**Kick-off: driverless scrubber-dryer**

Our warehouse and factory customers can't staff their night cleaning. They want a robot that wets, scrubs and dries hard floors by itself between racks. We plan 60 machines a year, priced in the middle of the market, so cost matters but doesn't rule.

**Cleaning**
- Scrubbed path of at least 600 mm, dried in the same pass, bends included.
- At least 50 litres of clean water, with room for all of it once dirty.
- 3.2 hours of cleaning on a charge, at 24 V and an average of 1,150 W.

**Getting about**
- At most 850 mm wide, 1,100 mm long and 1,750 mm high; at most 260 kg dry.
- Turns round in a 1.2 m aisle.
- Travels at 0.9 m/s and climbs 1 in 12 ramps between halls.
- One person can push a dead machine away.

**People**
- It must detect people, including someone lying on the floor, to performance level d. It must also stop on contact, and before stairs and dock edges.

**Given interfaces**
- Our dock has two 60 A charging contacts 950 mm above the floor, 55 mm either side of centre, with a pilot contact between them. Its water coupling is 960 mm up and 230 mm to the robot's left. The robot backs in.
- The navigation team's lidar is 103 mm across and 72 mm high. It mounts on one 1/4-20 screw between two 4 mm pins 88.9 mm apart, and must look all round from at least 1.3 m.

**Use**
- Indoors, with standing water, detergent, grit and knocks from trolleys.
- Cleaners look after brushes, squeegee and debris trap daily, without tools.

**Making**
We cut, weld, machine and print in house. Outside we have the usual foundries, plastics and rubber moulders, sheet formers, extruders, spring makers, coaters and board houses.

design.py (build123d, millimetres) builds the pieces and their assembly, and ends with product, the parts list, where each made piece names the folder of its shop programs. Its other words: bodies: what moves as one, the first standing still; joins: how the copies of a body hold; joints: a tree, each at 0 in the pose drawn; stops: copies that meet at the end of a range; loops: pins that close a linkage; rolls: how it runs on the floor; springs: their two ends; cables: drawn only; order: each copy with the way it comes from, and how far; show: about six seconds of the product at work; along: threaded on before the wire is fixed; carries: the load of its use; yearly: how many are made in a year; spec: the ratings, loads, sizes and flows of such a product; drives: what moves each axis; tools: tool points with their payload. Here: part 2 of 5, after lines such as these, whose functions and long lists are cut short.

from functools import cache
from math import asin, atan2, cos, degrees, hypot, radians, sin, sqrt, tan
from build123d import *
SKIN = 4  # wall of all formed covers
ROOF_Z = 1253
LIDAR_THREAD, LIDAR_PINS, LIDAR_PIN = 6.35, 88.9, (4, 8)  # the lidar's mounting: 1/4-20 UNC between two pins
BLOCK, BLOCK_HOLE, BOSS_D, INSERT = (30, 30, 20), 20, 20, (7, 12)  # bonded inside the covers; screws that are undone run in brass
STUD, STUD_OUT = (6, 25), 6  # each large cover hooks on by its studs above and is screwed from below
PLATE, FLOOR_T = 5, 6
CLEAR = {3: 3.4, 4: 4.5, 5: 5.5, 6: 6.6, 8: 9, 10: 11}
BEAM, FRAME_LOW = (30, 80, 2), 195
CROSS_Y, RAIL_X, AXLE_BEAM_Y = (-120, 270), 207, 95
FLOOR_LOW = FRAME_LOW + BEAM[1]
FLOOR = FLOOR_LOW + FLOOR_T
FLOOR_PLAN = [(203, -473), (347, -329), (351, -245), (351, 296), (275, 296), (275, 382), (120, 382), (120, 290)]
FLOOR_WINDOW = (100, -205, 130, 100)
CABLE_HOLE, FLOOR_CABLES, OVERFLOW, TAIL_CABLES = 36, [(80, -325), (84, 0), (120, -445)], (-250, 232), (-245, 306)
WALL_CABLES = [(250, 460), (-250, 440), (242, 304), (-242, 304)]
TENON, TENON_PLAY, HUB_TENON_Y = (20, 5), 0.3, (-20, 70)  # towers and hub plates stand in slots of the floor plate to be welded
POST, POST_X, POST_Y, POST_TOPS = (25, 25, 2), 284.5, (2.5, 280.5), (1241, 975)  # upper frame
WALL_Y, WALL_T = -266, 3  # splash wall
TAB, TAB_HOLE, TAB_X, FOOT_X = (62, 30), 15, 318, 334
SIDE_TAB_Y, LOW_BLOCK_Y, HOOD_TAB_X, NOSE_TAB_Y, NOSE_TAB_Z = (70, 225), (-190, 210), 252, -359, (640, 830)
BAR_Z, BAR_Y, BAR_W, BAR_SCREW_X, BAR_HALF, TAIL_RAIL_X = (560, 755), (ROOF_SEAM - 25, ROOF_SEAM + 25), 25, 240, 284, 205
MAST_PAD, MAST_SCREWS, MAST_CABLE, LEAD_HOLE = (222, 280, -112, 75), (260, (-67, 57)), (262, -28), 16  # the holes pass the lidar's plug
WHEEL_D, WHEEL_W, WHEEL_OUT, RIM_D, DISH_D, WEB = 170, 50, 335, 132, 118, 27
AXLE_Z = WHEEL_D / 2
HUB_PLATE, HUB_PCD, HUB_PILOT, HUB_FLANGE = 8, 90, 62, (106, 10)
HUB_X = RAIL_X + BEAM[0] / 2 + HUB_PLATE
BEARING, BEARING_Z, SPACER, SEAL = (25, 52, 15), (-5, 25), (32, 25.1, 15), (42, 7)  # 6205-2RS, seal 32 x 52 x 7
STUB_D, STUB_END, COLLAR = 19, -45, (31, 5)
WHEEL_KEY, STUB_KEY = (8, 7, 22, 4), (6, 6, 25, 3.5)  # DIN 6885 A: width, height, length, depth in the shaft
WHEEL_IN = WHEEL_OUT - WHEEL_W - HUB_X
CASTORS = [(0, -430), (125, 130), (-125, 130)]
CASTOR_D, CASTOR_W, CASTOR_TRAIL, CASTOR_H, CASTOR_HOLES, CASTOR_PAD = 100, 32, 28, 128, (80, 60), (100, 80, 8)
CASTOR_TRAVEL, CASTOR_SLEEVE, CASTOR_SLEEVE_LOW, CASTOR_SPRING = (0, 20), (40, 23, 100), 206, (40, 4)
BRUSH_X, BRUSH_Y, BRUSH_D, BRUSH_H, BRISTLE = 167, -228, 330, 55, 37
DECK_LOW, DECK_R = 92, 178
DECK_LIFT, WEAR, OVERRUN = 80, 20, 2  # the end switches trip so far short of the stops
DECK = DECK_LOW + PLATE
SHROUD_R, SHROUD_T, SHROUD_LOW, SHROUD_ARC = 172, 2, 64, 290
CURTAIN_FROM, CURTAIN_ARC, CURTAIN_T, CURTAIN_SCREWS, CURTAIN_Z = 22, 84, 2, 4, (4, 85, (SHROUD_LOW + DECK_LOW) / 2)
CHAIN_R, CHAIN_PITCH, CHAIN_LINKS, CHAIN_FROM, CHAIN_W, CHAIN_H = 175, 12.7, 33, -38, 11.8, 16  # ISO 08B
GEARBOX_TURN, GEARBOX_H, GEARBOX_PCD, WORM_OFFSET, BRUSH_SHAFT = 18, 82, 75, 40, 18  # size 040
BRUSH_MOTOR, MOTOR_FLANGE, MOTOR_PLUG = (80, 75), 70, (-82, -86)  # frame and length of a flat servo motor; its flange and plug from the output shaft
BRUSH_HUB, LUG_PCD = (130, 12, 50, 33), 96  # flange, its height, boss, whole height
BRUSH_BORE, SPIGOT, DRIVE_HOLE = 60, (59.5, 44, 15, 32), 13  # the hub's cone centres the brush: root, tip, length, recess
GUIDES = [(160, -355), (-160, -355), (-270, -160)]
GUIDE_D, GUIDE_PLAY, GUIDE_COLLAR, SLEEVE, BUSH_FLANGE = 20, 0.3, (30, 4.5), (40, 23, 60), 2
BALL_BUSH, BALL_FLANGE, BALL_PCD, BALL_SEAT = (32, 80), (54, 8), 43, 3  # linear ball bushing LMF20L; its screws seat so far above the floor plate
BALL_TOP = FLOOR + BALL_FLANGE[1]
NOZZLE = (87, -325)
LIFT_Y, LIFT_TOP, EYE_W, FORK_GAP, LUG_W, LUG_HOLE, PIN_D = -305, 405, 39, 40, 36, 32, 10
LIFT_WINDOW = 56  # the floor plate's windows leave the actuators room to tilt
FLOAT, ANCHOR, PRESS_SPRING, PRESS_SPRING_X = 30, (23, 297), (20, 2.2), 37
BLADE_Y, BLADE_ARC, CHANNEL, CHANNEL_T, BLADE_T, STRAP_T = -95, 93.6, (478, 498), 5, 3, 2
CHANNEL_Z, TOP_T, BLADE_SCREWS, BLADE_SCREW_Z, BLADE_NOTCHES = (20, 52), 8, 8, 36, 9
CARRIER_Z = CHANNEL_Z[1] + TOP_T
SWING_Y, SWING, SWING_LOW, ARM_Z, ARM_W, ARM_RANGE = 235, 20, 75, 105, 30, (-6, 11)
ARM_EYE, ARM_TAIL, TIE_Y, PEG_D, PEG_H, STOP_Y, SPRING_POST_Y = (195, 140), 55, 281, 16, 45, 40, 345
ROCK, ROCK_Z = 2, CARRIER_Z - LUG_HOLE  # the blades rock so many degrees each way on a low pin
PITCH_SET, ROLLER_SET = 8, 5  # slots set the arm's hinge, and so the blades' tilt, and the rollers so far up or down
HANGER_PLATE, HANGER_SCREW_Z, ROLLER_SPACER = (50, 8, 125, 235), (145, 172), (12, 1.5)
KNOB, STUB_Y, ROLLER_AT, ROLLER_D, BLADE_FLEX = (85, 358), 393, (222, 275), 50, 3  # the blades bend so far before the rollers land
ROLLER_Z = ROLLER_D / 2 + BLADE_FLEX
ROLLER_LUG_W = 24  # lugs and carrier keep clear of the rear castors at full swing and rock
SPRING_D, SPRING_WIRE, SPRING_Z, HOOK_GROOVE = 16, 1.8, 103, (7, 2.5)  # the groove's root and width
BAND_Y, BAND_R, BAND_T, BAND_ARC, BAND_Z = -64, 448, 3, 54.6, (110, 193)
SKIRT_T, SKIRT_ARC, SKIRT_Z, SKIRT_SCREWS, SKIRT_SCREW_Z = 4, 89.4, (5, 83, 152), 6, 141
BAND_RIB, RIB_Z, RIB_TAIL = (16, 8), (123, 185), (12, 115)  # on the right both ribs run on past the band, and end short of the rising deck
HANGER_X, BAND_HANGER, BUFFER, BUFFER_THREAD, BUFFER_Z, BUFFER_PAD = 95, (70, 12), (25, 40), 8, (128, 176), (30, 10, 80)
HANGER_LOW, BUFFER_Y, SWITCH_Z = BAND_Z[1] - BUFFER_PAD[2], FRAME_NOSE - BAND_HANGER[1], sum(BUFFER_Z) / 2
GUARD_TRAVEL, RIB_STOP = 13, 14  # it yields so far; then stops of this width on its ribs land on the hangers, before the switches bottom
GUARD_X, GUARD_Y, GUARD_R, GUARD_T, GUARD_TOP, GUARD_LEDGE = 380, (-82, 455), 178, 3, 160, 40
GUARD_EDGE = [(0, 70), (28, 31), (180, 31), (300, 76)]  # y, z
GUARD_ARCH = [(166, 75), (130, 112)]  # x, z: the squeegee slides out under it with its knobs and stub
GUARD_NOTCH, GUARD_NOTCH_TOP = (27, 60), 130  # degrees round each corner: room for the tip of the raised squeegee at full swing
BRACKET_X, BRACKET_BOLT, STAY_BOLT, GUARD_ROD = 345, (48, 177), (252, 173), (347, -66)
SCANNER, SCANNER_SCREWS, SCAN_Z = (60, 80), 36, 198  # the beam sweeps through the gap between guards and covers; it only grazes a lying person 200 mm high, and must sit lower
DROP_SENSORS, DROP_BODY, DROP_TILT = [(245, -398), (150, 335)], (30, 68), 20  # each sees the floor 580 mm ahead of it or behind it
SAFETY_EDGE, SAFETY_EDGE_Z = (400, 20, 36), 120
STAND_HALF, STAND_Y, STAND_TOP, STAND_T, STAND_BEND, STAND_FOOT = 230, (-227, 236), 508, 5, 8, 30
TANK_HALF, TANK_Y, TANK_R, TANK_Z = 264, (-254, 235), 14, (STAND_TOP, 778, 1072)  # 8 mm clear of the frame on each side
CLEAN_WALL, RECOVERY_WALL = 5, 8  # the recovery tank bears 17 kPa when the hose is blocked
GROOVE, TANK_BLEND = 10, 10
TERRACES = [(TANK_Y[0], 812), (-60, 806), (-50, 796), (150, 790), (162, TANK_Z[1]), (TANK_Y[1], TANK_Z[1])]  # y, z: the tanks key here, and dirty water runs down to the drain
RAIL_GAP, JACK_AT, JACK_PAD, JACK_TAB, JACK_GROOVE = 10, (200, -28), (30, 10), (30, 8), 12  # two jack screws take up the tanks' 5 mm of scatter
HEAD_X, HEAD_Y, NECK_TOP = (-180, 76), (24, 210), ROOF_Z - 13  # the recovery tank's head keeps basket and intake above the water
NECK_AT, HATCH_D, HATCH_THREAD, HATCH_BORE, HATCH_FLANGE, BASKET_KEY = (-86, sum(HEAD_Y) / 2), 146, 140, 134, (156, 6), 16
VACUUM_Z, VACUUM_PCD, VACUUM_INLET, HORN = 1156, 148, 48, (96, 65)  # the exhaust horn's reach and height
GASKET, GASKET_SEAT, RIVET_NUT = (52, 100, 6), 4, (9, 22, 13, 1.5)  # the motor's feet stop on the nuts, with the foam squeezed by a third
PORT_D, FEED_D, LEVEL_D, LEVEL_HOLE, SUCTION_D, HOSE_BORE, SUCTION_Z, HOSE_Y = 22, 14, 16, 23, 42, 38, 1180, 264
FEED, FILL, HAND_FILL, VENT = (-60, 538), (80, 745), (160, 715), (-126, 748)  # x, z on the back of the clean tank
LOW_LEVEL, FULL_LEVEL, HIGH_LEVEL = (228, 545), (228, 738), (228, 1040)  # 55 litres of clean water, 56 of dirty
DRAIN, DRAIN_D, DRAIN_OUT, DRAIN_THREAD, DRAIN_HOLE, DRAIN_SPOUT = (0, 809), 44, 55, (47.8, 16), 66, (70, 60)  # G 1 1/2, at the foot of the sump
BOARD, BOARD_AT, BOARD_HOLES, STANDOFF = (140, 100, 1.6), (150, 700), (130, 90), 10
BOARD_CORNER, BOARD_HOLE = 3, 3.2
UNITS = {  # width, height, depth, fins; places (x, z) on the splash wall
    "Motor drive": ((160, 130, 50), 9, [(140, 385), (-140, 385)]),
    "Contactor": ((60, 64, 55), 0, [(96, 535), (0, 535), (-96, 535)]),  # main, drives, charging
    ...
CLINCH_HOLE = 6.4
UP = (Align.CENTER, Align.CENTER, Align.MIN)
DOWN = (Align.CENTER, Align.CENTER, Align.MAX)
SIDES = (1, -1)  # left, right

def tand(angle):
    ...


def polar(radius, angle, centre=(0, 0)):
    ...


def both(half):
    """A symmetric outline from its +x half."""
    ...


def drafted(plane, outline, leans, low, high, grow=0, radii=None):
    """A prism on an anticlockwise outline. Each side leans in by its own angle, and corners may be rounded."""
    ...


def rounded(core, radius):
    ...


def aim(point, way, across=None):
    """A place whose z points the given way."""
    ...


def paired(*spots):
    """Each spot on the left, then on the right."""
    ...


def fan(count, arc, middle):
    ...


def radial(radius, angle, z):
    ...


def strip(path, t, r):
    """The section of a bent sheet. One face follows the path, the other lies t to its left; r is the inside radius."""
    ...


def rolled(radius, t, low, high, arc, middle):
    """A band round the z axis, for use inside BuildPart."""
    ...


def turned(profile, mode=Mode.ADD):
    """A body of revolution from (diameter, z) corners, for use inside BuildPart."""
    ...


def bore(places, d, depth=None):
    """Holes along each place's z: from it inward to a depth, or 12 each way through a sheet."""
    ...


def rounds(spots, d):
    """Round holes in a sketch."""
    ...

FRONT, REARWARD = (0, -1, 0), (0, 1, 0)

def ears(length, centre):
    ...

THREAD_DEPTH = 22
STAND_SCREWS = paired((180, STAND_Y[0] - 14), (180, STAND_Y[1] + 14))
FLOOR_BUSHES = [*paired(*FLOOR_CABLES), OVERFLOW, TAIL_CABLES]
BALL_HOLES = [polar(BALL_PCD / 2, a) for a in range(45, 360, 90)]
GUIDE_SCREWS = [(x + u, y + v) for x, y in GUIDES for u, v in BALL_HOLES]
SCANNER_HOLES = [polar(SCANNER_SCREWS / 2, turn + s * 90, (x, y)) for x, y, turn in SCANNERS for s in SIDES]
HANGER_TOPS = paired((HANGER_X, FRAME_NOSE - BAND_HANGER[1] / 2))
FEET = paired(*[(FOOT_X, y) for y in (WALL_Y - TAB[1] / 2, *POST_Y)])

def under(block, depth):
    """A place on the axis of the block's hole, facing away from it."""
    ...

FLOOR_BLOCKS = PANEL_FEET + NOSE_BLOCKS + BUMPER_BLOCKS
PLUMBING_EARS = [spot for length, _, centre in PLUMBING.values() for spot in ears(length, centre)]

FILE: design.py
def make_floor_plate():
    with BuildPart() as p:
        with BuildSketch() as s:
            Polygon(*both(FLOOR_PLAN), align=None)
            fillet(s.vertices().filter_by(lambda v: v.Y < -300), 50)
            fillet(s.vertices().filter_by(lambda v: v.Y > 0), 6)
            with Locations(*paired(FLOOR_WINDOW[:2])):
                RectangleRounded(*FLOOR_WINDOW[2:], 15, mode=Mode.SUBTRACT)
            with Locations((0, LIFT_Y), (0, ARM_EYE[0])):
                RectangleRounded(FORK_GAP, LIFT_WINDOW, 8, mode=Mode.SUBTRACT)
                Rectangle(FORK_GAP + 2 * PLATE + TENON_PLAY, TENON[0] + TENON_PLAY, mode=Mode.SUBTRACT)
            with Locations(*paired(*[(HUB_X - HUB_PLATE / 2, y) for y in HUB_TENON_Y])):
                Rectangle(HUB_PLATE + TENON_PLAY, TENON[0] + TENON_PLAY, mode=Mode.SUBTRACT)
            rounds(CASTORS[1:], CASTOR_SLEEVE[0] + 0.4)
            rounds(GUIDES, BALL_BUSH[0] + 1)
            rounds(paired(*DROP_SENSORS), PORT_D + 0.5)
            rounds(SCANNER_HOLES, CLEAR[5])
            rounds(HANGER_TOPS, CLEAR[6])
            rounds(FLOOR_BUSHES, CABLE_HOLE)
            rounds([tuple(under(b, 0).position)[:2] for b in FLOOR_BLOCKS], CLEAR[6])
            rounds(STAND_SCREWS + FEET, 6)
            rounds(PLUMBING_EARS + GUIDE_SCREWS, 5)
        extrude(amount=FLOOR_T, dir=(0, 0, 1))
    return p.part


HUB_HOLES = [polar(HUB_PCD / 2, a) for a in range(45, 360, 90)]


def make_hub_plate():
    """It laps the rail's whole height."""
    half, back, top = HUB_FLANGE[0] / 2 - 1, AXLE_BEAM_Y + BEAM[0] / 2, FLOOR_LOW - AXLE_Z
    with BuildPart() as p:
        with BuildSketch() as s:
            Polygon((-half, -half), (half - 10, -half), (back, top - BEAM[1]), (back, top), (-half, top), align=None)
            fillet(s.vertices().filter_by(lambda v: v.Y < 0), 22)
            with Locations(*[(y, top) for y in HUB_TENON_Y]):
                Rectangle(TENON[0], 2 * TENON[1])
            rounds([(0, 0)], HUB_PILOT + 0.4)
            rounds(HUB_HOLES, CLEAR[8])
        extrude(amount=HUB_PLATE)
    return p.part


def make_castor_pad():
    with BuildPart() as p:
        with BuildSketch():
            RectangleRounded(CASTOR_PAD[0] + 4, CASTOR_PAD[1] + 4, 8)
            with GridLocations(*CASTOR_HOLES, 2, 2):  # castor plate, holes 80 x 60
                Circle(8 / 2, mode=Mode.SUBTRACT)
            rounds([(0, 0)], 14)
        extrude(amount=CASTOR_PAD[2])
    return p.part


def make_plunger_pad():
    return make_castor_pad()


def make_tower():
    high = LIFT_TOP - FLOOR
    with BuildPart() as p:
        with BuildSketch() as s:
            Polygon((-28, 0), (ANCHOR[0] + 13, 0), (15, high + FLOAT + 14), (-15, high + FLOAT + 14), align=None)
            fillet(s.vertices().filter_by(lambda v: v.Y > 0), 12)
            Rectangle(TENON[0], 2 * TENON[1])
            with Locations((0, high + FLOAT / 2)):
                SlotOverall(FLOAT + PIN_D, PIN_D + 0.4, rotation=90, mode=Mode.SUBTRACT)
            rounds([(ANCHOR[0], ANCHOR[1] - FLOOR)], PIN_D + 0.2)
        extrude(amount=PLATE)
    return p.part


def make_lug():
    with BuildPart() as p:
        with BuildSketch() as s:
            Polygon(*both([(LUG_W / 2, 0), (14, LUG_HOLE + 14)]), align=None)
            fillet(s.vertices().filter_by(lambda v: v.Y > 0), 12)
            rounds([(0, LUG_HOLE)], PIN_D + 0.2)
        extrude(amount=PLATE)
    return p.part


def make_roller_lug():
    drop = CARRIER_Z - ROLLER_Z
    with BuildPart() as p:
        with BuildSketch() as s:
            Rectangle(ROLLER_LUG_W, drop + ROLLER_SET + 10, align=(Align.CENTER, Align.MIN))
            fillet(s.vertices().filter_by(lambda v: v.Y > 0), 10)
            with Locations((0, drop)):
                SlotCenterToCenter(2 * ROLLER_SET, CLEAR[8], rotation=90, mode=Mode.SUBTRACT)
        extrude(amount=PLATE)
    return p.part


def bushing(d, inside, length):
    """A plain ring with all four edges chamfered."""
    return [(inside + 1, 0), (d - 1, 0), (d, 0.5), (d, length - 0.5), (d - 1, length), (inside + 1, length), (inside, length - 0.5), (inside, 0.5)]


def make_sleeve():
    with BuildPart() as p:
        turned(bushing(*SLEEVE))
    return p.part


def make_castor_sleeve():
    with BuildPart() as p:
        turned(bushing(*CASTOR_SLEEVE))
    return p.part


HANGER_TAIL, HANGER_BORE = 15, 12
ARM_HANGER = (EYE_W - 2 * BUSH_FLANGE, BEAM[0], FRAME_LOW - PITCH_SET - 2 - ARM_Z + HANGER_TAIL)


def make_arm_hanger():
    with BuildPart() as p:
        with Locations((0, 0, -HANGER_TAIL)):
            Box(*ARM_HANGER, align=UP)
        Cylinder(HANGER_BORE / 2, EYE_W, rotation=(0, 90, 0), mode=Mode.SUBTRACT)
        bore([aim((0, BEAM[0] / 2, z - ARM_Z), REARWARD) for z in HANGER_SCREW_Z], 8, BEAM[0])
    return p.part


def make_hanger_plate():
    wide, thick, low, high = HANGER_PLATE
    with BuildPart() as p:
        with BuildSketch():
            with Locations((0, (low + high) / 2)):
                RectangleRounded(wide, high - low, 6)
            with Locations((0, sum(HANGER_SCREW_Z) / 2)):
                SlotCenterToCenter(HANGER_SCREW_Z[1] - HANGER_SCREW_Z[0] + 2 * PITCH_SET, CLEAR[8], rotation=90, mode=Mode.SUBTRACT)
        extrude(amount=thick)
    return p.part


def make_guard_bracket():
    y, z = BRACKET_BOLT
    with BuildPart() as p:
        with BuildSketch() as s:
            Polygon(*both([(40, GUARD_TOP + 2 - z), (52, 35), (52, FLOOR_LOW - z)]), align=None)
            fillet(s.vertices().filter_by(lambda v: v.Y < 0), 5)
            rounds([(0, 0)], CLEAR[10])
            rounds(paired((38, 26)), CLEAR[6])
        extrude(amount=PLATE)
    return p.part


def bar(x0, x1, y0, y1, holes, t=PLATE):
    """A flat bar with holes given as (x, y, diameter)."""
    with BuildPart() as p:
        with BuildSketch():
            Polygon((x0, y0), (x1, y0), (x1, y1), (x0, y1), align=None)
            for x, y, d in holes:
                rounds([(x, y)], d)
        extrude(amount=t)
    return p.part


def make_guard_stay():
    return bar(-17, 17, GUARD_TOP + 2 - STAY_BOLT[1], FLOOR_LOW - STAY_BOLT[1], [(0, 0, CLEAR[6])])


def make_front_cleat():
    return bar(-30, 30, GUARD_TOP - BRACKET_BOLT[1], 16, [(0, 0, CLEAR[10])])


def make_rear_cleat():
    return bar(-105, 17, GUARD_TOP - STAY_BOLT[1], 11, [(0, 0, CLEAR[6]), (-45, 0, CLEAR[5]), (-90, 0, CLEAR[5])])


def make_tab():
    return bar(TAB_HOLE - TAB[0], TAB_HOLE, -TAB[1] / 2, TAB[1] / 2, [(0, 0, CLEAR[6])])


def make_frame_foot():
    return bar(TAB_HOLE - TAB[0] + TAB_X - FOOT_X, TAB_HOLE, -TAB[1] / 2, TAB[1] / 2, [(0, 0, CLEAR[6])])


def make_nose_tab():
    return bar(-TAB[1] / 2, TAB[1] / 2, -10, WALL_Y - NOSE_TAB_Y, [(0, 0, CLEAR[6])])


def make_jack_tab():
    wide, thick = JACK_TAB
    return bar(-wide / 2, wide / 2, -wide / 2, POST_Y[0] - POST[0] / 2 - JACK_AT[1], [(0, 0, 10)], thick)


def make_cover_bar():
    return bar(-BAR_HALF, BAR_HALF, -BAR_W / 2, BAR_W / 2, [(s * BAR_SCREW_X, 0, 5) for s in SIDES])


def make_mast_pad():
    x0, x1, y0, y1 = MAST_PAD
    x = MAST_SCREWS[0]
    return bar(x0 - x, x1 - x, y0, y1, [*[(0, y, 8) for y in MAST_SCREWS[1]], (MAST_CABLE[0] - x, MAST_CABLE[1], LEAD_HOLE)], ROOF_Z - SKIN - POST_TOPS[0])


STANDOFF_SPOTS = [(BOARD_AT[0] + u * BOARD_HOLES[0] / 2, BOARD_AT[1] + v * BOARD_HOLES[1] / 2) for u in SIDES for v in SIDES]
UNIT_EARS = [spot for (w, _, _), _, spots in UNITS.values() for centre in spots for spot in ears(w, centre)]


def make_splash_wall():
    half, foot = POST_X + POST[0] / 2, TAB_X + TAB_HOLE
    with BuildPart() as p:
        with BuildSketch():
            Polygon(*both([(foot, FLOOR), (foot, FLOOR + 2 * PLATE), (half, FLOOR + 2 * PLATE + foot - half), (half, POST_TOPS[1])]), align=None)
            rounds(WALL_CABLES, CABLE_HOLE)
            rounds(UNIT_EARS, CLINCH_HOLE)
            rounds(STANDOFF_SPOTS, 3)
        extrude(amount=WALL_T)
    return p.part


STAND_PATH = [(STAND_Y[1] + STAND_FOOT, FLOOR + STAND_T), (STAND_Y[1], FLOOR + STAND_T), (STAND_Y[1], STAND_TOP),
              (STAND_Y[0], STAND_TOP), (STAND_Y[0], FLOOR + STAND_T), (STAND_Y[0] - STAND_FOOT, FLOOR + STAND_T)]


def make_tank_stand():
    """The holes in its feet lie close to the bends, so they are drilled after bending."""
    with BuildPart() as p:
        extrude(Plane.YZ * strip(STAND_PATH, STAND_T, STAND_BEND), STAND_HALF, both=True)
        bore([Pos(x, y, FLOOR) for x, y in STAND_SCREWS], CLEAR[6])
        with BuildSketch(Plane.XZ):
            with Locations(*paired((115, (FLOOR + STAND_TOP) / 2))):
                RectangleRounded(160, 140, 25)
        extrude(amount=300, both=True, mode=Mode.SUBTRACT)
    return p.part


# ---------------------------------------------------------------- wheels; z runs outward from the hub plate's outer face
AXLE_END, AXLE_THREAD = WHEEL_IN + WEB - 1, 28
KEY_Z = (WHEEL_IN + WEB / 2 - 0.5, STUB_END + 17)


def housing_profile():
    d, (flange, thick) = BEARING[1] - 0.02, HUB_FLANGE  # 6205 seats, N7
    back, front, shoulder = 1 - HUB_PLATE, WHEEL_IN - 4, BEARING_Z[0] + BEARING[2]
    return [(d + 1, back), (HUB_PILOT - 1, back), (HUB_PILOT, back + 0.5), (HUB_PILOT, 0), (flange, 0), (flange, thick), (68, thick), (68, front - 1), (66, front),
            (d + 2, front), (d, front - 1), (d, BEARING_Z[1]), (46, BEARING_Z[1]), (46, shoulder), (d, shoulder), (d, back + 0.5)]


def make_bearing_housing():
    with BuildPart() as p:
        turned(housing_profile())
        bore([Pos(x, y, HUB_FLANGE[1]) for x, y in HUB_HOLES], CLEAR[8], HUB_FLANGE[1])
    return p.part


def keyseat(d, z, key):
    w, _, length, depth = key
    return Plane((d / 2 - depth, 0, z), (0, 0, 1), (1, 0, 0)) * SlotOverall(length, w)


def axle_profile():
    d, collar = BEARING[0] + 0.01, BEARING_Z[0] - COLLAR[1]  # 6205 seats, k5
    return [(0, STUB_END), (STUB_D - 2, STUB_END), (STUB_D - 0.02, STUB_END + 1), (STUB_D - 0.02, collar), (COLLAR[0], collar), (COLLAR[0], BEARING_Z[0]),
            (d, BEARING_Z[0]), (d, AXLE_END - 1), (d - 2, AXLE_END), (0, AXLE_END)]


def make_axle():
    seats = [keyseat(BEARING[0], KEY_Z[0], WHEEL_KEY), keyseat(STUB_D, KEY_Z[1], STUB_KEY)]
    with BuildPart() as p:
        turned(axle_profile())
        for seat in seats:
            extrude(seat, 10, dir=(1, 0, 0), mode=Mode.SUBTRACT)
        bore([Pos(0, 0, AXLE_END)], 10, AXLE_THREAD)
    return p.part


def make_key(key):
    w, h, length, _ = key
    with BuildPart() as p:
        with BuildSketch():
            SlotOverall(length, w)
        extrude(amount=h)
    return p.part


def make_spacer():
    with BuildPart() as p:
        turned(bushing(*SPACER))
    return p.part


def keyway(d, key):
    """Width of a hub's keyway, and its reach from the axis."""
    return key[0], d / 2 - key[3] + key[1] + 0.3


def cut_keyway(d, key):
    w, reach = keyway(d, key)
    Box(reach, w, 400, align=(Align.MIN, Align.CENTER, Align.CENTER), mode=Mode.SUBTRACT)


def rim_profile():
    d = BEARING[0] + 0.04
    return [(d + 1, 0), (RIM_D - 2, 0), (RIM_D, 1), (RIM_D, WHEEL_W), (DISH_D + 2, WHEEL_W), (DISH_D, WHEEL_W - 1), (DISH_D, WEB), (d, WEB), (d, 0.5)]


def make_rim():
    with BuildPart() as p:
        turned(rim_profile())
        cut_keyway(BEARING[0], WHEEL_KEY)
    return p.part


CAP_SEAT = 6
CAP_PROFILE = [(CLEAR[10], 0), (76, 0), (76, 4), (46, 17), (18, 17), (18, CAP_SEAT), (CLEAR[10], CAP_SEAT)]


def make_wheel_cap():
    with BuildPart() as p:
        turned(CAP_PROFILE)
    return p.part


# ---------------------------------------------------------------- scrub deck
BRUSHES = [Pos(s * BRUSH_X, BRUSH_Y) for s in SIDES]
GEARBOX_HOLES = [polar(GEARBOX_PCD / 2, a) for a in range(45, 360, 90)]
DECK_SCREWS = paired(*[polar(GEARBOX_PCD / 2, a - GEARBOX_TURN, (BRUSH_X, BRUSH_Y)) for a in range(45, 360, 90)])
CURTAIN_HOLES = fan(CURTAIN_SCREWS, CURTAIN_ARC - 14, CURTAIN_FROM + CURTAIN_ARC / 2)
CHAIN_STEP = 2 * degrees(asin(CHAIN_PITCH / 2 / CHAIN_R))
BRUSH_KEY, MAGNET_SEAT = (6, 6, 22, 3.5), (20.1, 5)
DRIVE_PINS, MAGNETS = ([polar(LUG_PCD / 2, a) for a in range(first, 360, 120)] for first in (60, 0))


def make_deck_plate():
    with BuildPart() as p:
        with BuildSketch():
            with Locations(*BRUSHES):
                Circle(DECK_R)
            with Locations((0, BRUSH_Y)):
                Rectangle(2 * BRUSH_X, 208)
            rounds(paired((BRUSH_X, BRUSH_Y)), 34)
            rounds(DECK_SCREWS, CLEAR[6])
            rounds(GUIDES, CLEAR[8])
            rounds(paired(NOZZLE), CLEAR[10])
        extrude(amount=PLATE)
    return p.part


def make_shroud():
    with BuildPart() as p:
        rolled(SHROUD_R, SHROUD_T, SHROUD_LOW, DECK_LOW, SHROUD_ARC, 0)
        bore([radial(SHROUD_R, a, CURTAIN_Z[2]) for a in CURTAIN_HOLES], CLEAR[4])
    return p.part


def make_curtain():
    with BuildPart() as p:
        rolled(SHROUD_R + SHROUD_T, CURTAIN_T, *CURTAIN_Z[:2], CURTAIN_ARC, 0)
        bore([radial(SHROUD_R, a - CURTAIN_FROM - CURTAIN_ARC / 2, CURTAIN_Z[2]) for a in CURTAIN_HOLES], CLEAR[4])
    return p.part


def make_chain_sector():
    with BuildPart() as p:
        rolled(CHAIN_R - 26, 26 - CHAIN_W / 2 - 0.15, 0, 10, CHAIN_STEP * CHAIN_LINKS, 0)
    return p.part


GUIDE_TOP, COLLAR_TOP = BALL_TOP + WEAR + OVERRUN, BALL_TOP - BALL_BUSH[1] - DECK_LIFT - OVERRUN
KINGPIN_LOW, KINGPIN_TOP = ROCK_Z - 12, SWING_LOW + SLEEVE[2] + BUSH_FLANGE + 0.3
PLUNGER_LOW, PLUNGER_TOP = CASTOR_H + CASTOR_PAD[2], CASTOR_SLEEVE_LOW + CASTOR_SLEEVE[2] + BUSH_FLANGE
KINGPIN = KINGPIN_TOP - KINGPIN_LOW, SWING_LOW - BUSH_FLANGE - KINGPIN_LOW, EYE_W  # length; its foot's length and diameter
PLUNGER = PLUNGER_TOP - PLUNGER_LOW, CASTOR_SLEEVE_LOW - BUSH_FLANGE - CASTOR_TRAVEL[1] - PLUNGER_LOW, 30
GUIDE_THREAD = 23


def guide_profile(length, foot, wide):
    d = GUIDE_D - GUIDE_PLAY
    return [(0, 0), (wide, 0), (wide, foot), (d, foot), (d, length - 1), (d - 2, length), (0, length)]


def make_plunger():
    with BuildPart() as p:
        turned(guide_profile(*PLUNGER))
        bore([Pos(0, 0, PLUNGER[0])], 8, GUIDE_THREAD)
    return p.part


def coil(d, wire, length):
    with BuildPart() as p:
        Cylinder(d / 2, length, align=UP)
        Hole(d / 2 - wire)
    return p.part


def make_castor_spring():
    return coil(*CASTOR_SPRING, CASTOR_SLEEVE_LOW - PLUNGER_LOW)


def make_guide_post():
    """Hardened and ground shafting. The bushings are lined up on the posts, and shimmed square, before their screws are tightened."""
    with BuildPart() as p:
        Cylinder(GUIDE_D / 2, GUIDE_TOP - DECK, align=UP)
        bore([Pos(0, 0, GUIDE_TOP - DECK), Rot(180, 0, 0)], 8, GUIDE_THREAD)
    return p.part


def make_guide_collar():
    return coil(*GUIDE_COLLAR, COLLAR_TOP - DECK)


def make_kingpin():
    with BuildPart() as p:
        turned(guide_profile(*KINGPIN))
        bore([Pos(0, 0, KINGPIN[0])], 8, GUIDE_THREAD)
        bore([aim((0, EYE_W / 2 + 1, ROCK_Z - KINGPIN_LOW), REARWARD)], PIN_D + 0.1, EYE_W + 2)
    return p.part


def brush_hub_profile():
    (flange, thick, boss, high), (root, tip, length, recess) = BRUSH_HUB, SPIGOT
    d = BRUSH_SHAFT + 0.02
    return [(d, 0), (recess, 0), (recess, -length), (tip, -length), (root, -3), (root, 0), (flange - 2, 0), (flange, 1), (flange, thick),
            (boss, thick), (boss, high - 1), (boss - 2, high), (d + 1, high), (d, high - 0.5)]


def make_brush_hub():
    with BuildPart() as p:
        turned(brush_hub_profile())
        cut_keyway(BRUSH_SHAFT, BRUSH_KEY)
        bore([Pos(x, y, BRUSH_HUB[1]) for x, y in DRIVE_PINS], 6, BRUSH_HUB[1])
        bore([Pos(x, y) * Rot(180, 0, 0) for x, y in MAGNETS], *MAGNET_SEAT)
    return p.part


PIN_GRIP = FORK_GAP + 2 * PLATE
PIN_GROOVE = (8, PIN_GRIP + 0.8, 1.05)  # DIN 6799 size 8: diameter, start, width


def pin_profile():
    d, (groove, start, wide) = PIN_D - 0.05, PIN_GROOVE
    return [(0, -3), (16, -3), (16, 0), (d, 0), (d, start), (groove, start), (groove, start + wide), (d, start + wide), (d, PIN_GRIP + 4.5), (d - 1, PIN_GRIP + 5), (0, PIN_GRIP + 5)]


def make_pin():
    with BuildPart() as p:
        turned(pin_profile())
    return p.part


LIFT_PIN_HALF, LIFT_CLIP = PRESS_SPRING_X + 5, PIN_GRIP / 2 + 0.4
LIFT_PIN_GROOVES = [(s * middle, wide, root) for middle, wide, root in ((LIFT_CLIP + PIN_GROOVE[2] / 2, PIN_GROOVE[2], PIN_GROOVE[0]), (PRESS_SPRING_X, *HOOK_GROOVE[::-1])) for s in SIDES]
PRESS_LENGTH = hypot(ANCHOR[0], LIFT_TOP - ANCHOR[1]) + HOOK_GROOVE[0]  # inside the hooks, which bear on the far sides of the grooves


def make_lift_pin():
    """Bright bar, grooved for two clips and two springs' hooks."""
    with BuildPart() as p:
        Cylinder(PIN_D / 2, 2 * LIFT_PIN_HALF)
        for middle, wide, root in LIFT_PIN_GROOVES:
            turned([(root, middle - wide / 2), (PIN_D + 1, middle - wide / 2), (PIN_D + 1, middle + wide / 2), (root, middle + wide / 2)], Mode.SUBTRACT)
    return p.part


def make_pressure_spring():
    return coil(*PRESS_SPRING, PRESS_LENGTH)


def roller_profile():
    half = [(ROLLER_SPACER[0] + 0.5, 0), (20, 0), (20, 9), (ROLLER_D - 3, 9), (ROLLER_D, 10.5)]
    return half + [(d, EYE_W - z) for d, z in reversed(half)]


def make_roller():
    with BuildPart() as p:
        turned(roller_profile())
    return p.part


def make_roller_spacer():
    return coil(*ROLLER_SPACER, FORK_GAP)


# ---------------------------------------------------------------- squeegee; its arcs are built round their own centre
FRONT_WALL, REAR_WALL = CHANNEL[0] - CHANNEL_T, CHANNEL[1]
FRONT_STRAP, REAR_STRAP = FRONT_WALL - BLADE_T - STRAP_T, REAR_WALL + CHANNEL_T + BLADE_T
BLADE_HOLES = fan(BLADE_SCREWS, BLADE_ARC - 6, 90)
STOP_X = (FORK_GAP / 2 + PLATE + PEG_D / 2 + STOP_Y * sin(radians(SWING))) / cos(radians(SWING))
ROCK_HOLE = (EYE_W + 2 * (LUG_HOLE + PLATE) * sin(radians(ROCK))) / cos(radians(ROCK))


def make_arc(radius, t, low, high, hole, notches=0):
    with BuildPart() as p:
        rolled(radius, t, low, high, BLADE_ARC, 90)
        bore([radial(radius, a, BLADE_SCREW_Z) for a in BLADE_HOLES], hole)
        if notches:
            with Locations(*[Rot(0, 0, a) * Pos(radius, 0) for a in fan(notches, BLADE_ARC - 20, 90)]):
                Box(12, 5, 18, mode=Mode.SUBTRACT)
    return p.part


def make_front_wall():
    return make_arc(FRONT_WALL, CHANNEL_T, *CHANNEL_Z, 5)


def make_rear_wall():
    return make_arc(REAR_WALL, CHANNEL_T, *CHANNEL_Z, 5)


def make_front_blade():
    return make_arc(FRONT_WALL - BLADE_T, BLADE_T, 0, CHANNEL_Z[1] - 1, CLEAR[5], BLADE_NOTCHES)


def make_rear_blade():
    return make_arc(REAR_WALL + CHANNEL_T, BLADE_T, 0, CHANNEL_Z[1] - 1, CLEAR[5])


def make_front_strap():
    return make_arc(FRONT_STRAP, STRAP_T, CHANNEL_Z[0] + 2, CHANNEL_Z[1] - 3, CLEAR[5])


def make_rear_strap():
    return make_arc(REAR_STRAP, STRAP_T, CHANNEL_Z[0] + 2, CHANNEL_Z[1] - 3, CLEAR[5])


def make_squeegee_top():
    with BuildPart() as p:
        rolled(FRONT_WALL, REAR_WALL + CHANNEL_T - FRONT_WALL, 0, TOP_T, BLADE_ARC, 90)
        with BuildSketch(Pos(0, -BLADE_Y)):
            Polygon(*both([(KNOB[0] + 20, KNOB[1] - 18), (KNOB[0] + 35, KNOB[1] + 20), (22, STUB_Y + 27)]), align=None)
        extrude(amount=TOP_T, dir=(0, 0, 1))
        bore([Pos(x, y - BLADE_Y) for x, y in paired(KNOB)], 8)
        with BuildSketch(Pos(0, STUB_Y - BLADE_Y)):
            RectangleRounded(32, 19, 4)
        extrude(amount=TOP_T, mode=Mode.SUBTRACT)
    return p.part


def make_channel_end():
    return bar(CHANNEL[0] + 0.1, CHANNEL[1] - 0.1, *CHANNEL_Z, [], CHANNEL_T)


STUB, CUFF_GRIP = (HOSE_BORE, 1.5, 30), 24


def make_suction_stub():
    d, wall, length = STUB
    with BuildPart() as p:  # takes the cuff of a 38 mm hose
        Cylinder(d / 2, length, align=UP)
        Hole(d / 2 - wall)
    return p.part


def make_carrier():
    x, y = ROLLER_AT
    out, front = x + PIN_GRIP / 2 + 4, y - ROLLER_LUG_W / 2 - 1
    with BuildPart() as p:
        with BuildSketch() as s:
            Polygon(*both([(34, SWING_Y - 32), (120, y), (176, y), (x - 26, front), (out, front), (out, y + 22), (KNOB[0] + 22, KNOB[1] + 16), (40, STUB_Y - 31)]), align=None)
            fillet(s.vertices(), 8)
            rounds([(0, SWING_Y)], ROCK_HOLE)  # the kingpin's foot stops the rocking at its edge
            with Locations(*paired((KNOB[0], KNOB[1] + 15))):  # open to the rear: a squeegee that snags pulls out
                SlotCenterToCenter(30, CLEAR[8], rotation=90, mode=Mode.SUBTRACT)
        extrude(amount=PLATE, dir=(0, 0, 1))
    return p.part


def grooved(length, at):
    """A round bar with a groove for a spring's hook."""
    d, wide = HOOK_GROOVE
    return [(0, 0), (PIN_D, 0), (PIN_D, at - wide / 2), (d, at - wide / 2), (d, at + wide / 2), (PIN_D, at + wide / 2), (PIN_D, length), (0, length)]


def make_peg():
    with BuildPart() as p:
        Cylinder(PEG_D / 2, PEG_H, align=UP)
    return p.part


def make_spring_post():
    with BuildPart() as p:
        turned(grooved(PEG_H, SPRING_Z - CARRIER_Z - PLATE))
    return p.part


def make_arm_tie():
    with BuildPart() as p:
        turned(grooved(FORK_GAP, FORK_GAP / 2))
    return p.part


def make_arm_plate():
    low, high, (y, z) = ARM_Z - ARM_W / 2, ARM_Z + ARM_W / 2, ARM_EYE
    front, tail = AXLE_BEAM_Y - 15, SWING_Y + ARM_TAIL
    with BuildPart() as p:
        with BuildSketch() as s:
            Polygon((front, low), (tail, low), (tail, high), (y + 36, high), (y + 12, z + 14), (y - 12, z + 14), (y - 60, high), (front, high), align=None)
            fillet(s.vertices(), 8)
            rounds([(AXLE_BEAM_Y, ARM_Z), ARM_EYE], PIN_D + 0.2)
        extrude(amount=PLATE)
    return p.part


SPRING_FROM, SPRING_TO = TIE_Y - HOOK_GROOVE[0] / 2, SPRING_POST_Y + HOOK_GROOVE[0] / 2


def make_centring_spring():
    return coil(SPRING_D, SPRING_WIRE, SPRING_TO - SPRING_FROM)


# ---------------------------------------------------------------- low guards
SKIRT_HOLES = fan(SKIRT_SCREWS, BAND_ARC - 3, -90)


def make_front_band():
    with BuildPart() as p:
        rolled(BAND_R, BAND_T, *BAND_Z, BAND_ARC, -90)
        bore([radial(BAND_R, a, SKIRT_SCREW_Z) for a in SKIRT_HOLES], CLEAR[5])
    return p.part


PAD_Y = BUFFER_Y - BUFFER[1] - BUFFER_PAD[1]


def make_band_rib():
    (wide, thick), (narrow, length) = BAND_RIB, RIB_TAIL
    with BuildPart() as p:
        rolled(BAND_R - wide, wide, 0, thick, BAND_ARC, -90)
        with Locations(Pos(*polar(BAND_R, -90 - BAND_ARC / 2)) * Rot(0, 0, 135)):
            Box(length, narrow, thick, align=(Align.MIN, Align.MAX, Align.MIN))
        with Locations(*paired((HANGER_X, PAD_Y - BAND_Y))):
            Box(BUFFER_PAD[0], 21, thick, align=(Align.CENTER, Align.MAX, Align.MIN))
        with Locations(*paired((HANGER_X + (BAND_HANGER[0] - RIB_STOP) / 2, BUFFER_Y - GUARD_TRAVEL - BAND_Y))):
            Box(RIB_STOP, 50, thick, align=(Align.CENTER, Align.MAX, Align.MIN))
    return p.part


def make_buffer_pad():
    wide, thick, high = BUFFER_PAD
    return bar(-wide / 2, wide / 2, 0, high, [(0, z - HANGER_LOW, 6) for z in BUFFER_Z], thick)


def make_band_hanger():
    """It lies against the nose beam, which takes a bump. The origin is the middle of its foot."""
    wide, thick = BAND_HANGER
    with BuildPart() as p:
        Box(wide, thick, FLOOR_LOW - HANGER_LOW, align=UP)
        bore([aim((0, thick / 2, z - HANGER_LOW), REARWARD) for z in BUFFER_Z], CLEAR[6], thick)
        bore([aim((0, thick / 2, SWITCH_Z - HANGER_LOW), REARWARD)], 10, thick)
        bore([Pos(0, 0, FLOOR_LOW - HANGER_LOW)], 6, THREAD_DEPTH)
    return p.part


def make_front_skirt():
    low, wing, top = SKIRT_Z
    with BuildPart() as p:
        rolled(BAND_R + BAND_T, SKIRT_T, low, wing, SKIRT_ARC, -90)
        rolled(BAND_R + BAND_T, SKIRT_T, wing, top, BAND_ARC, -90)
        bore([radial(BAND_R, a, SKIRT_SCREW_Z) for a in SKIRT_HOLES], CLEAR[5])
    return p.part


def guard_path(inset):
    return both([(GUARD_X - inset, GUARD_Y[0]), (GUARD_X - inset, GUARD_Y[1] - inset)])


def guard_plan(inset, t):
    return strip(guard_path(inset), t, GUARD_R - inset - t)


def make_rear_guard():
    with BuildPart() as p:
        extrude(guard_plan(0, GUARD_T), GUARD_TOP, dir=(0, 0, 1))
        with BuildSketch(Plane.YZ):
            Polygon((-200, -1), (600, -1), (600, GUARD_EDGE[-1][1]), *GUARD_EDGE[::-1], (-200, GUARD_EDGE[0][1]), align=None)
        extrude(amount=GUARD_X, both=True, mode=Mode.SUBTRACT)
        with BuildSketch(Plane.XZ.offset(-GUARD_Y[1])):
            Polygon(*both(GUARD_ARCH), align=None)
        extrude(amount=2 * GUARD_T, both=True, mode=Mode.SUBTRACT)
        centre = (GUARD_X - GUARD_R, GUARD_Y[1] - GUARD_R)
        with BuildSketch():
            Polygon(centre, *[polar(2 * GUARD_R, angle, centre) for angle in GUARD_NOTCH], align=None)
            mirror(about=Plane.YZ)
        extrude(amount=GUARD_NOTCH_TOP, dir=(0, 0, 1), mode=Mode.SUBTRACT)
    return p.part


def make_guard_ledge():
    with BuildPart() as p:
        extrude(guard_plan(GUARD_T, GUARD_LEDGE - GUARD_T), GUARD_T, dir=(0, 0, 1))
        bore([Pos(*spot) for spot in paired(GUARD_ROD)], CLEAR[6])
    return p.part


# ---------------------------------------------------------------- tanks
def groove(centre, level, depth, half, way=1):
    """Corners of a groove or ridge with 45 degree flanks, run through in the given sense."""
    return [(centre + way * u, level + v) for u, v in ((-half - abs(depth), 0), (-half, depth), (half, depth), (half + abs(depth), 0))]


def tank_core(floor, top):
    """Floor and top are given from front to back."""
    front, back = TANK_Y
    middle = (floor[-1][1] + top[-1][1]) / 2
    outline = [*floor, *[(y, z) for z, y in groove(middle, back, -GROOVE, 12)], *top[::-1], *[(y, z) for z, y in groove(middle, front, GROOVE, 12, -1)]]
    p = [Vector(corner) for corner in outline]
    hollow = {k: TANK_R + TANK_BLEND for k in range(len(p) - 1) if (p[k] - p[k - 1]).cross(p[k + 1] - p[k]).Z < 0}
    return drafted(Plane.YZ, outline, [0] * len(outline), TANK_R - TANK_HALF, TANK_HALF - TANK_R, -TANK_R, hollow)


def grooved_face(z, *across):
    return [(TANK_Y[0], z), *across, (TANK_Y[1], z)]


@cache
def clean_core():
    return tank_core(grooved_face(STAND_TOP, *groove(0, STAND_TOP, GROOVE, 15)), TERRACES)

@cache
def recovery_core():
    high, (left, right), (front, back) = TANK_Z[2], HEAD_X, HEAD_Y
    with BuildPart() as p:
        add(tank_core(TERRACES, grooved_face(high, *groove(JACK_AT[1], high, -JACK_GROOVE, JACK_PAD[0] / 2 + 5))))
        with BuildSketch(Pos((left + right) / 2, NECK_AT[1], high - TANK_R)):
            RectangleRounded(right - left - 2 * TANK_R, back - front - 2 * TANK_R, 16)
        extrude(amount=NECK_TOP - high)
        root = p.edges().filter_by(lambda e: abs(e.center().Z - high + TANK_R) < 0.01 and left < e.center().X < right and front < e.center().Y < back)
        fillet(root, TANK_R + TANK_BLEND)
    return p.part


def tank_port(spot, y=TANK_Y[1], tail=-1):
    """An elbow there has its tail down (-1) or up (1)."""
    return aim((spot[0], y, spot[1]), REARWARD, (0, 0, tail))


VACUUM_FEET = [polar(VACUUM_PCD / 2, a) for a in range(45, 360, 90)]
VACUUM = aim((HEAD_X[1], NECK_AT[1], VACUUM_Z), (1, 0, 0), (0, -1, 0))
VACUUM_NUTS = [VACUUM * Pos(*spot) for spot in VACUUM_FEET]
NECK, SUCTION = Pos(*NECK_AT, NECK_TOP), tank_port((NECK_AT[0], SUCTION_Z), HEAD_Y[1])
CLEAN_PORTS = [(tank_port(spot), d) for spot, d in ((FEED, FEED_D), (FILL, PORT_D), (HAND_FILL, SUCTION_D), (VENT, PORT_D), (LOW_LEVEL, LEVEL_HOLE), (FULL_LEVEL, LEVEL_HOLE))]
RECOVERY_PORTS = [(tank_port(DRAIN), DRAIN_D), (tank_port(HIGH_LEVEL), LEVEL_HOLE), (SUCTION, SUCTION_D), (NECK, HATCH_D), (VACUUM, VACUUM_INLET),
                  *[(at, RIVET_NUT[0]) for at in VACUUM_NUTS]]


def make_tank(core, wall, ports):
    with BuildPart() as p:
        add(rounded(core, TANK_R))
        add(rounded(core, TANK_R - wall), mode=Mode.SUBTRACT)
        for place, d in ports:
            bore([place], d)
    return p.part


def make_clean_tank():
    return make_tank(clean_core(), CLEAN_WALL, CLEAN_PORTS)


def make_recovery_tank():
    return make_tank(recovery_core(), RECOVERY_WALL, RECOVERY_PORTS)


def make_vacuum_gasket():
    with BuildPart() as p:
        Cylinder(GASKET[1] / 2, GASKET[2], align=UP)
        Hole(GASKET[0] / 2)
    return p.part


def make_cleaning_board():
    with BuildPart() as p:
        with BuildSketch():
            RectangleRounded(*BOARD[:2], BOARD_CORNER)
            with GridLocations(*BOARD_HOLES, 2, 2):
                Circle(BOARD_HOLE / 2, mode=Mode.SUBTRACT)
        extrude(amount=BOARD[2])
    return p.part


# ---------------------------------------------------------------- bought parts
HEADS = {"ISO4762": {3: (5.5, 3), 5: (8.5, 5), 6: (10, 6), 8: (13, 8), 10: (16, 10)}, "ISO7380": {4: (7.6, 2.2), 5: (9.5, 2.75), 6: (10.5, 3.3)}}
SOCKETS = {3: 2.5, 4: 3, 5: 4, 6: 5, 8: 6, 10: 8}


@cache
def make_screw(size):
    standard, d, length = size.replace(" M", " ").replace("x", " ").split()
    d, length = int(d), int(length)
    head, high = HEADS[standard][d]
    button = standard == "ISO7380"
    crown = [(head, 0.15 * high), (0.9 * head, 0.4 * high), (0.42 * head, high)] if button else [(head, 0.9 * high), (0.9 * head, high)]
    with BuildPart() as p:
        turned([(0, -length), (0.8 * d, -length), (d, 0.1 * d - length), (d, 0), (head, 0), *crown, (0, high)])
        with BuildSketch(Plane.XY.offset(high)):
            RegularPolygon(SOCKETS[d - button if d > 4 else d] / 2 - 0.25 * (button and d == 4), 6, major_radius=False)
        extrude(amount=-0.55 * high, mode=Mode.SUBTRACT)
    return p.part


def make_round(*profile):
    with BuildPart() as p:
        turned(profile)
    return p.part


NUT_SIZES = {"ISO10511 M4": (7, 3.2, 5), "ISO7040 M5": (8, 4.7, 6.2), "ISO7040 M6": (10, 5.2, 7), "ISO7040 M8": (13, 6.8, 9.2), "ISO7040 M10": (16, 8.4, 11.4), "ISO4035 M10": (16, 5, 5)}


@cache
def make_nut(size):
    flats, body, high = NUT_SIZES[size]
    with BuildPart() as p:
        with BuildSketch():
            RegularPolygon(flats / 2, 6, major_radius=False)
        extrude(amount=body)
        turned([(0, 0), (flats, 0), (1.2 * flats, 0.08 * flats), (1.2 * flats, high), (0, high)], Mode.INTERSECT)
        Cylinder(0.45 * flats, high, align=UP)
        Hole(int(size.split("M")[1]) / 2)
    return p.part


def make_stud():
    d, length = STUD
    with BuildPart() as p:
        turned([(0, -length), (0.8 * d, -length), (d, 0.1 * d - length), (d, 0), (0, 0)])
        with BuildSketch():
            RegularPolygon(d / 4, 6, major_radius=False)
        extrude(amount=-3.5, mode=Mode.SUBTRACT)
    return p.part


def make_clinch_nut():
    return make_round((5, -0.9), (CLINCH_HOLE, -0.9), (CLINCH_HOLE, 0), (8.7, 0), (8.7, 2), (5, 2))


def make_insert():
    d, length = INSERT
    return make_round((6, -length), (d, -length), (d, 0), (6, 0))


def make_rivet_nut():
    """Closed at its foot. Its bulge behind the wall is left off"""
    d, length, head, high = RIVET_NUT
    return make_round((0, -length), (d, -length), (d, 0), (head, 0), (head, high), (6, high), (6, 2 - length), (0, 2 - length))


def make_lidar_screw():
    with BuildPart() as p:
        turned([(0, -12.7), (5, -12.7), (LIDAR_THREAD, -12), (LIDAR_THREAD, 0), (9.5, 0), (9.5, LIDAR_THREAD), (0, LIDAR_THREAD)])
        with BuildSketch(Plane.XY.offset(LIDAR_THREAD)):
            RegularPolygon(2.4, 6, major_radius=False)
        extrude(amount=-3.5, mode=Mode.SUBTRACT)
    return p.part


def make_ring(inside, outside, high):
    return make_round((inside, 0), (outside, 0), (outside, high), (inside, high))


def make_bush(inside, outside, length, flange):
    return make_round((inside, -length), (outside, -length), (outside, 0), (flange, 0), (flange, BUSH_FLANGE), (inside, BUSH_FLANGE))


def make_clip():
    with BuildPart() as p:
        with BuildSketch():
            Circle(8)
            Circle(4, mode=Mode.SUBTRACT)
            Rectangle(10, 6.8, align=(Align.MIN, Align.CENTER), mode=Mode.SUBTRACT)
        extrude(amount=1)
    return p.part


def make_tyre():
    r = WHEEL_D
    return make_round((RIM_D + 0.1, 0), (r - 8, 0), (r - 2, 1.5), (r, 5), (r, WHEEL_W - 5), (r - 2, WHEEL_W - 1.5), (r - 8, WHEEL_W), (RIM_D + 0.1, WHEEL_W))


BRAKE_LEVER = (20, 60, -170)


def make_wheel_gearmotor():
    """z = 0 is its flange face."""
    with BuildPart() as p:
        with BuildSketch():
            RectangleRounded(90, 90, 8)
        extrude(amount=-14)
        Cylinder(40, 70, align=DOWN)  # planetary gearbox
        with BuildSketch(Plane.XY.offset(-70)) as s:
            Rectangle(80, 80)
            chamfer(s.vertices(), 9)
        extrude(amount=-100)  # motor
        Cylinder(35, 205, align=DOWN)  # brake and encoder
        with Locations((0, 46, -150)):
            Box(26, 12, 26)  # keyed plug
        with Locations((BRAKE_LEVER[0], BRAKE_LEVER[1] - 16, 0)), Locations((0, 0, -190), (0, 0, BRAKE_LEVER[2] - 2)):
            Box(12, 44, 4)  # the brake's hand lever, and the stop for its cable's sheath
        bore([Pos(0, 0)], 36.2, 40)
        bore([Pos(x, y) for x, y in HUB_HOLES], 8, 14)
    return p.part


def make_wheel_output():
    with BuildPart() as p:
        turned([(STUB_D, -40), (36, -40), (36, -2.5), (STUB_D, -2.5)])
        cut_keyway(STUB_D, STUB_KEY)
    return p.part


def make_castor_plate():
    with BuildPart() as p:
        with BuildSketch(Plane.XY.offset(CASTOR_H)):
            RectangleRounded(*CASTOR_PAD[:2], 8)
            with GridLocations(*CASTOR_HOLES, 2, 2):
                Circle(CLEAR[8] / 2, mode=Mode.SUBTRACT)
        extrude(amount=-4)
        turned([(0, 104), (30, 104), (30, 107.8), (20, 107.8), (20, 114), (68, 114), (68, 125), (0, 125)])
    return p.part


def make_castor_fork():
    r = CASTOR_D / 2
    with BuildPart() as p:
        with BuildSketch(Plane.YZ):
            Polygon((CASTOR_TRAIL - 12, r - 10), (CASTOR_TRAIL + 12, r - 10), (CASTOR_TRAIL + 12, r + 10), (26, 108), (-26, 108), align=None)
        extrude(amount=CASTOR_W / 2 + 4.5, both=True)
        Box(CASTOR_W + 1, 200, 400, mode=Mode.SUBTRACT)
        turned([(20.2, 108), (68, 108), (68, 114), (20.2, 114)])
        with Locations((0, CASTOR_TRAIL, r)):
            Cylinder(6, CASTOR_W + 15, rotation=(0, 90, 0))
    return p.part


def make_castor_wheel():
    w, d = CASTOR_W / 2, CASTOR_D
    return make_round((12.2, -w), (d - 8, -w), (d, 5 - w), (d, w - 5), (d - 8, w), (12.2, w))


def make_brush_gearmotor():
    """The worm runs along x, with its cap outboard; the origin is the middle of the wheel."""
    with BuildPart() as p:
        with Locations((0, -11)):
            Box(100, 122, GEARBOX_H)
        fillet(p.edges().filter_by(Axis.Z), 5)
        with Locations((57, -WORM_OFFSET)):
            Box(18, 62, GEARBOX_H - 4)
        with Locations((55, 3)):
            Box(12, 24, 42)
        with Locations(*[(54, 32, z) for z in range(-20, 21, 10)]):
            Box(16, 34, 4)
        with Locations(Plane((0, -WORM_OFFSET, 0), z_dir=(1, 0, 0))):
            Cylinder(23, 70, align=UP)
            Cylinder(BRUSH_MOTOR[0] / 2 - 2, MOTOR_FLANGE, align=DOWN)  # input flange
        with BuildSketch(Plane((-MOTOR_FLANGE, -WORM_OFFSET, 0), (0, 1, 0), (1, 0, 0))) as s:
            Rectangle(BRUSH_MOTOR[0], BRUSH_MOTOR[0])
            chamfer(s.vertices(), 9)
        extrude(amount=-BRUSH_MOTOR[1])
        with Locations(MOTOR_PLUG):
            Box(22, 12, 22)  # keyed plug
        bore([aim((66, u * 23 - WORM_OFFSET, v * 30), (1, 0, 0)) for u in SIDES for v in SIDES], 6.5, 8)
        Cylinder(15.1, GEARBOX_H, mode=Mode.SUBTRACT)
        bore([aim((x, y, s * GEARBOX_H / 2), (0, 0, s)) for x, y in GEARBOX_HOLES for s in SIDES], 6, 12)
    return p.part


def make_brush_shaft():
    """The gearbox's output, with its key; z as on the robot."""
    shoulder, top = BRUSH_H + BRUSH_HUB[3], DECK + GEARBOX_H
    w, h, length, depth = BRUSH_KEY
    with BuildPart() as p:
        turned([(0, BRUSH_H + 1), (BRUSH_SHAFT, BRUSH_H + 1), (BRUSH_SHAFT, shoulder), (30, shoulder), (30, top), (0, top)])
        with Locations((BRUSH_SHAFT / 2 - depth + h / 2, 0, BRUSH_H + 16)):
            Box(h, w, length)
        bore([Pos(0, 0, BRUSH_H + 1) * Rot(180, 0, 0)], 8, 20)
    return p.part


def make_brush():
    d, trough = BRUSH_D, [(268, BRUSH_H - 6), (268, BRUSH_H - 13), (236, BRUSH_H - 13), (230, BRUSH_H - 6)]
    with BuildPart() as p:
        turned([(170, 0), (d, 0), (d - 6, BRISTLE), (d, BRISTLE), (d, BRUSH_H - 8), (d - 10, BRUSH_H - 6), *trough, (150, BRUSH_H - 6), (140, BRUSH_H - 2), (BRUSH_BORE, BRUSH_H - 2), (BRUSH_BORE, BRISTLE), (176, BRISTLE)])
        bore([Pos(x, y, BRUSH_H) for x, y in DRIVE_PINS], DRIVE_HOLE, 14)
        bore([Pos(*polar(126, a), BRUSH_H) for a in range(0, 360, 30)], 12.5, BRUSH_H)  # water holes
    return p.part


def make_brush_insert():
    with BuildPart() as p:
        with BuildSketch():
            Circle(70)
            rounds([(0, 0)], BRUSH_BORE)
        extrude(amount=-2)
        with Locations(*DRIVE_PINS):
            CounterSinkHole(DRIVE_HOLE / 2, DRIVE_HOLE / 2 + 1.5, counter_sink_angle=90)
    return p.part


def make_ball_bush():
    """z = 0 lies under its flange. Its balls are left off"""
    (d, length), (flange, thick) = BALL_BUSH, BALL_FLANGE
    inside = GUIDE_D + 0.06
    with BuildPart() as p:
        turned([(inside, thick - length), (d, thick - length), (d, 0), (flange, 0), (flange, thick), (inside, thick)])
        with Locations(*[(x, y, thick) for x, y in BALL_HOLES]):
            CounterBoreHole(CLEAR[5] / 2, 4.5, thick - BALL_SEAT, thick)
    return p.part


def make_hose_cuff():
    """z = 0 is the stub's mouth, which stretches it by 5 %."""
    grip = HOSE_BORE - 2
    return make_round((grip, -CUFF_GRIP), (46, -CUFF_GRIP), (46, 0), (48, 2), (48, 16), (SUCTION_D, 16), (SUCTION_D, 3), (35, 3), (35, 0), (grip, 0))


def make_buffer():
    """Tapped at z = 0, with a stud at its other end."""
    (d, length), deep = BUFFER, BUFFER_THREAD
    return make_round((6, 0), (d, 0), (d, length), (6, length), (6, length + deep), (0, length + deep), (0, deep + 2), (6, deep + 2))


def make_guard_switch():
    """Its plunger stands just short of the buffer pad."""
    reach = BUFFER[1] - 0.3
    return make_round((0, -10), (10, -10), (10, 0), (18, 0), (18, 22), (6, 22), (6, reach), (0, reach))


def make_safety_edge():
    length, deep, high = SAFETY_EDGE
    with BuildPart() as p:
        Box(length, deep, high, align=(Align.CENTER, Align.MIN, Align.MIN))
        fillet(p.edges().filter_by(Axis.X).group_by(Axis.Y)[-1], 14)
    return p.part


def make_scanner():
    """It hangs from z = 0, with its plug toward +x."""
    wide, high = SCANNER
    window = SCAN_Z - FLOOR_LOW
    with BuildPart() as p:
        with BuildSketch():
            RectangleRounded(wide, wide, 10)
        extrude(amount=20 - high)
        turned([(0, -high), (50, -high), (50, window - 2), (48, window - 2), (48, window + 2), (54, window + 2), (54, 20 - high), (0, 20 - high)])
        with Locations((wide / 2, 0, -high / 2)):
            Cylinder(6, 8, rotation=(0, 90, 0))
        bore([Pos(0, s * SCANNER_SCREWS / 2) for s in SIDES], 5, 10)
    return p.part


def make_drop_sensor():
    """Its lens looks toward +x and a little toward +z."""
    d, length = DROP_BODY
    with BuildPart() as p:
        add(make_fitting((d, 0), (d, length), (0, length)))
        bore([aim((d / 2 + 2, 0, length - 5), (1, 0, tand(DROP_TILT)))], 7, 5)
    return p.part
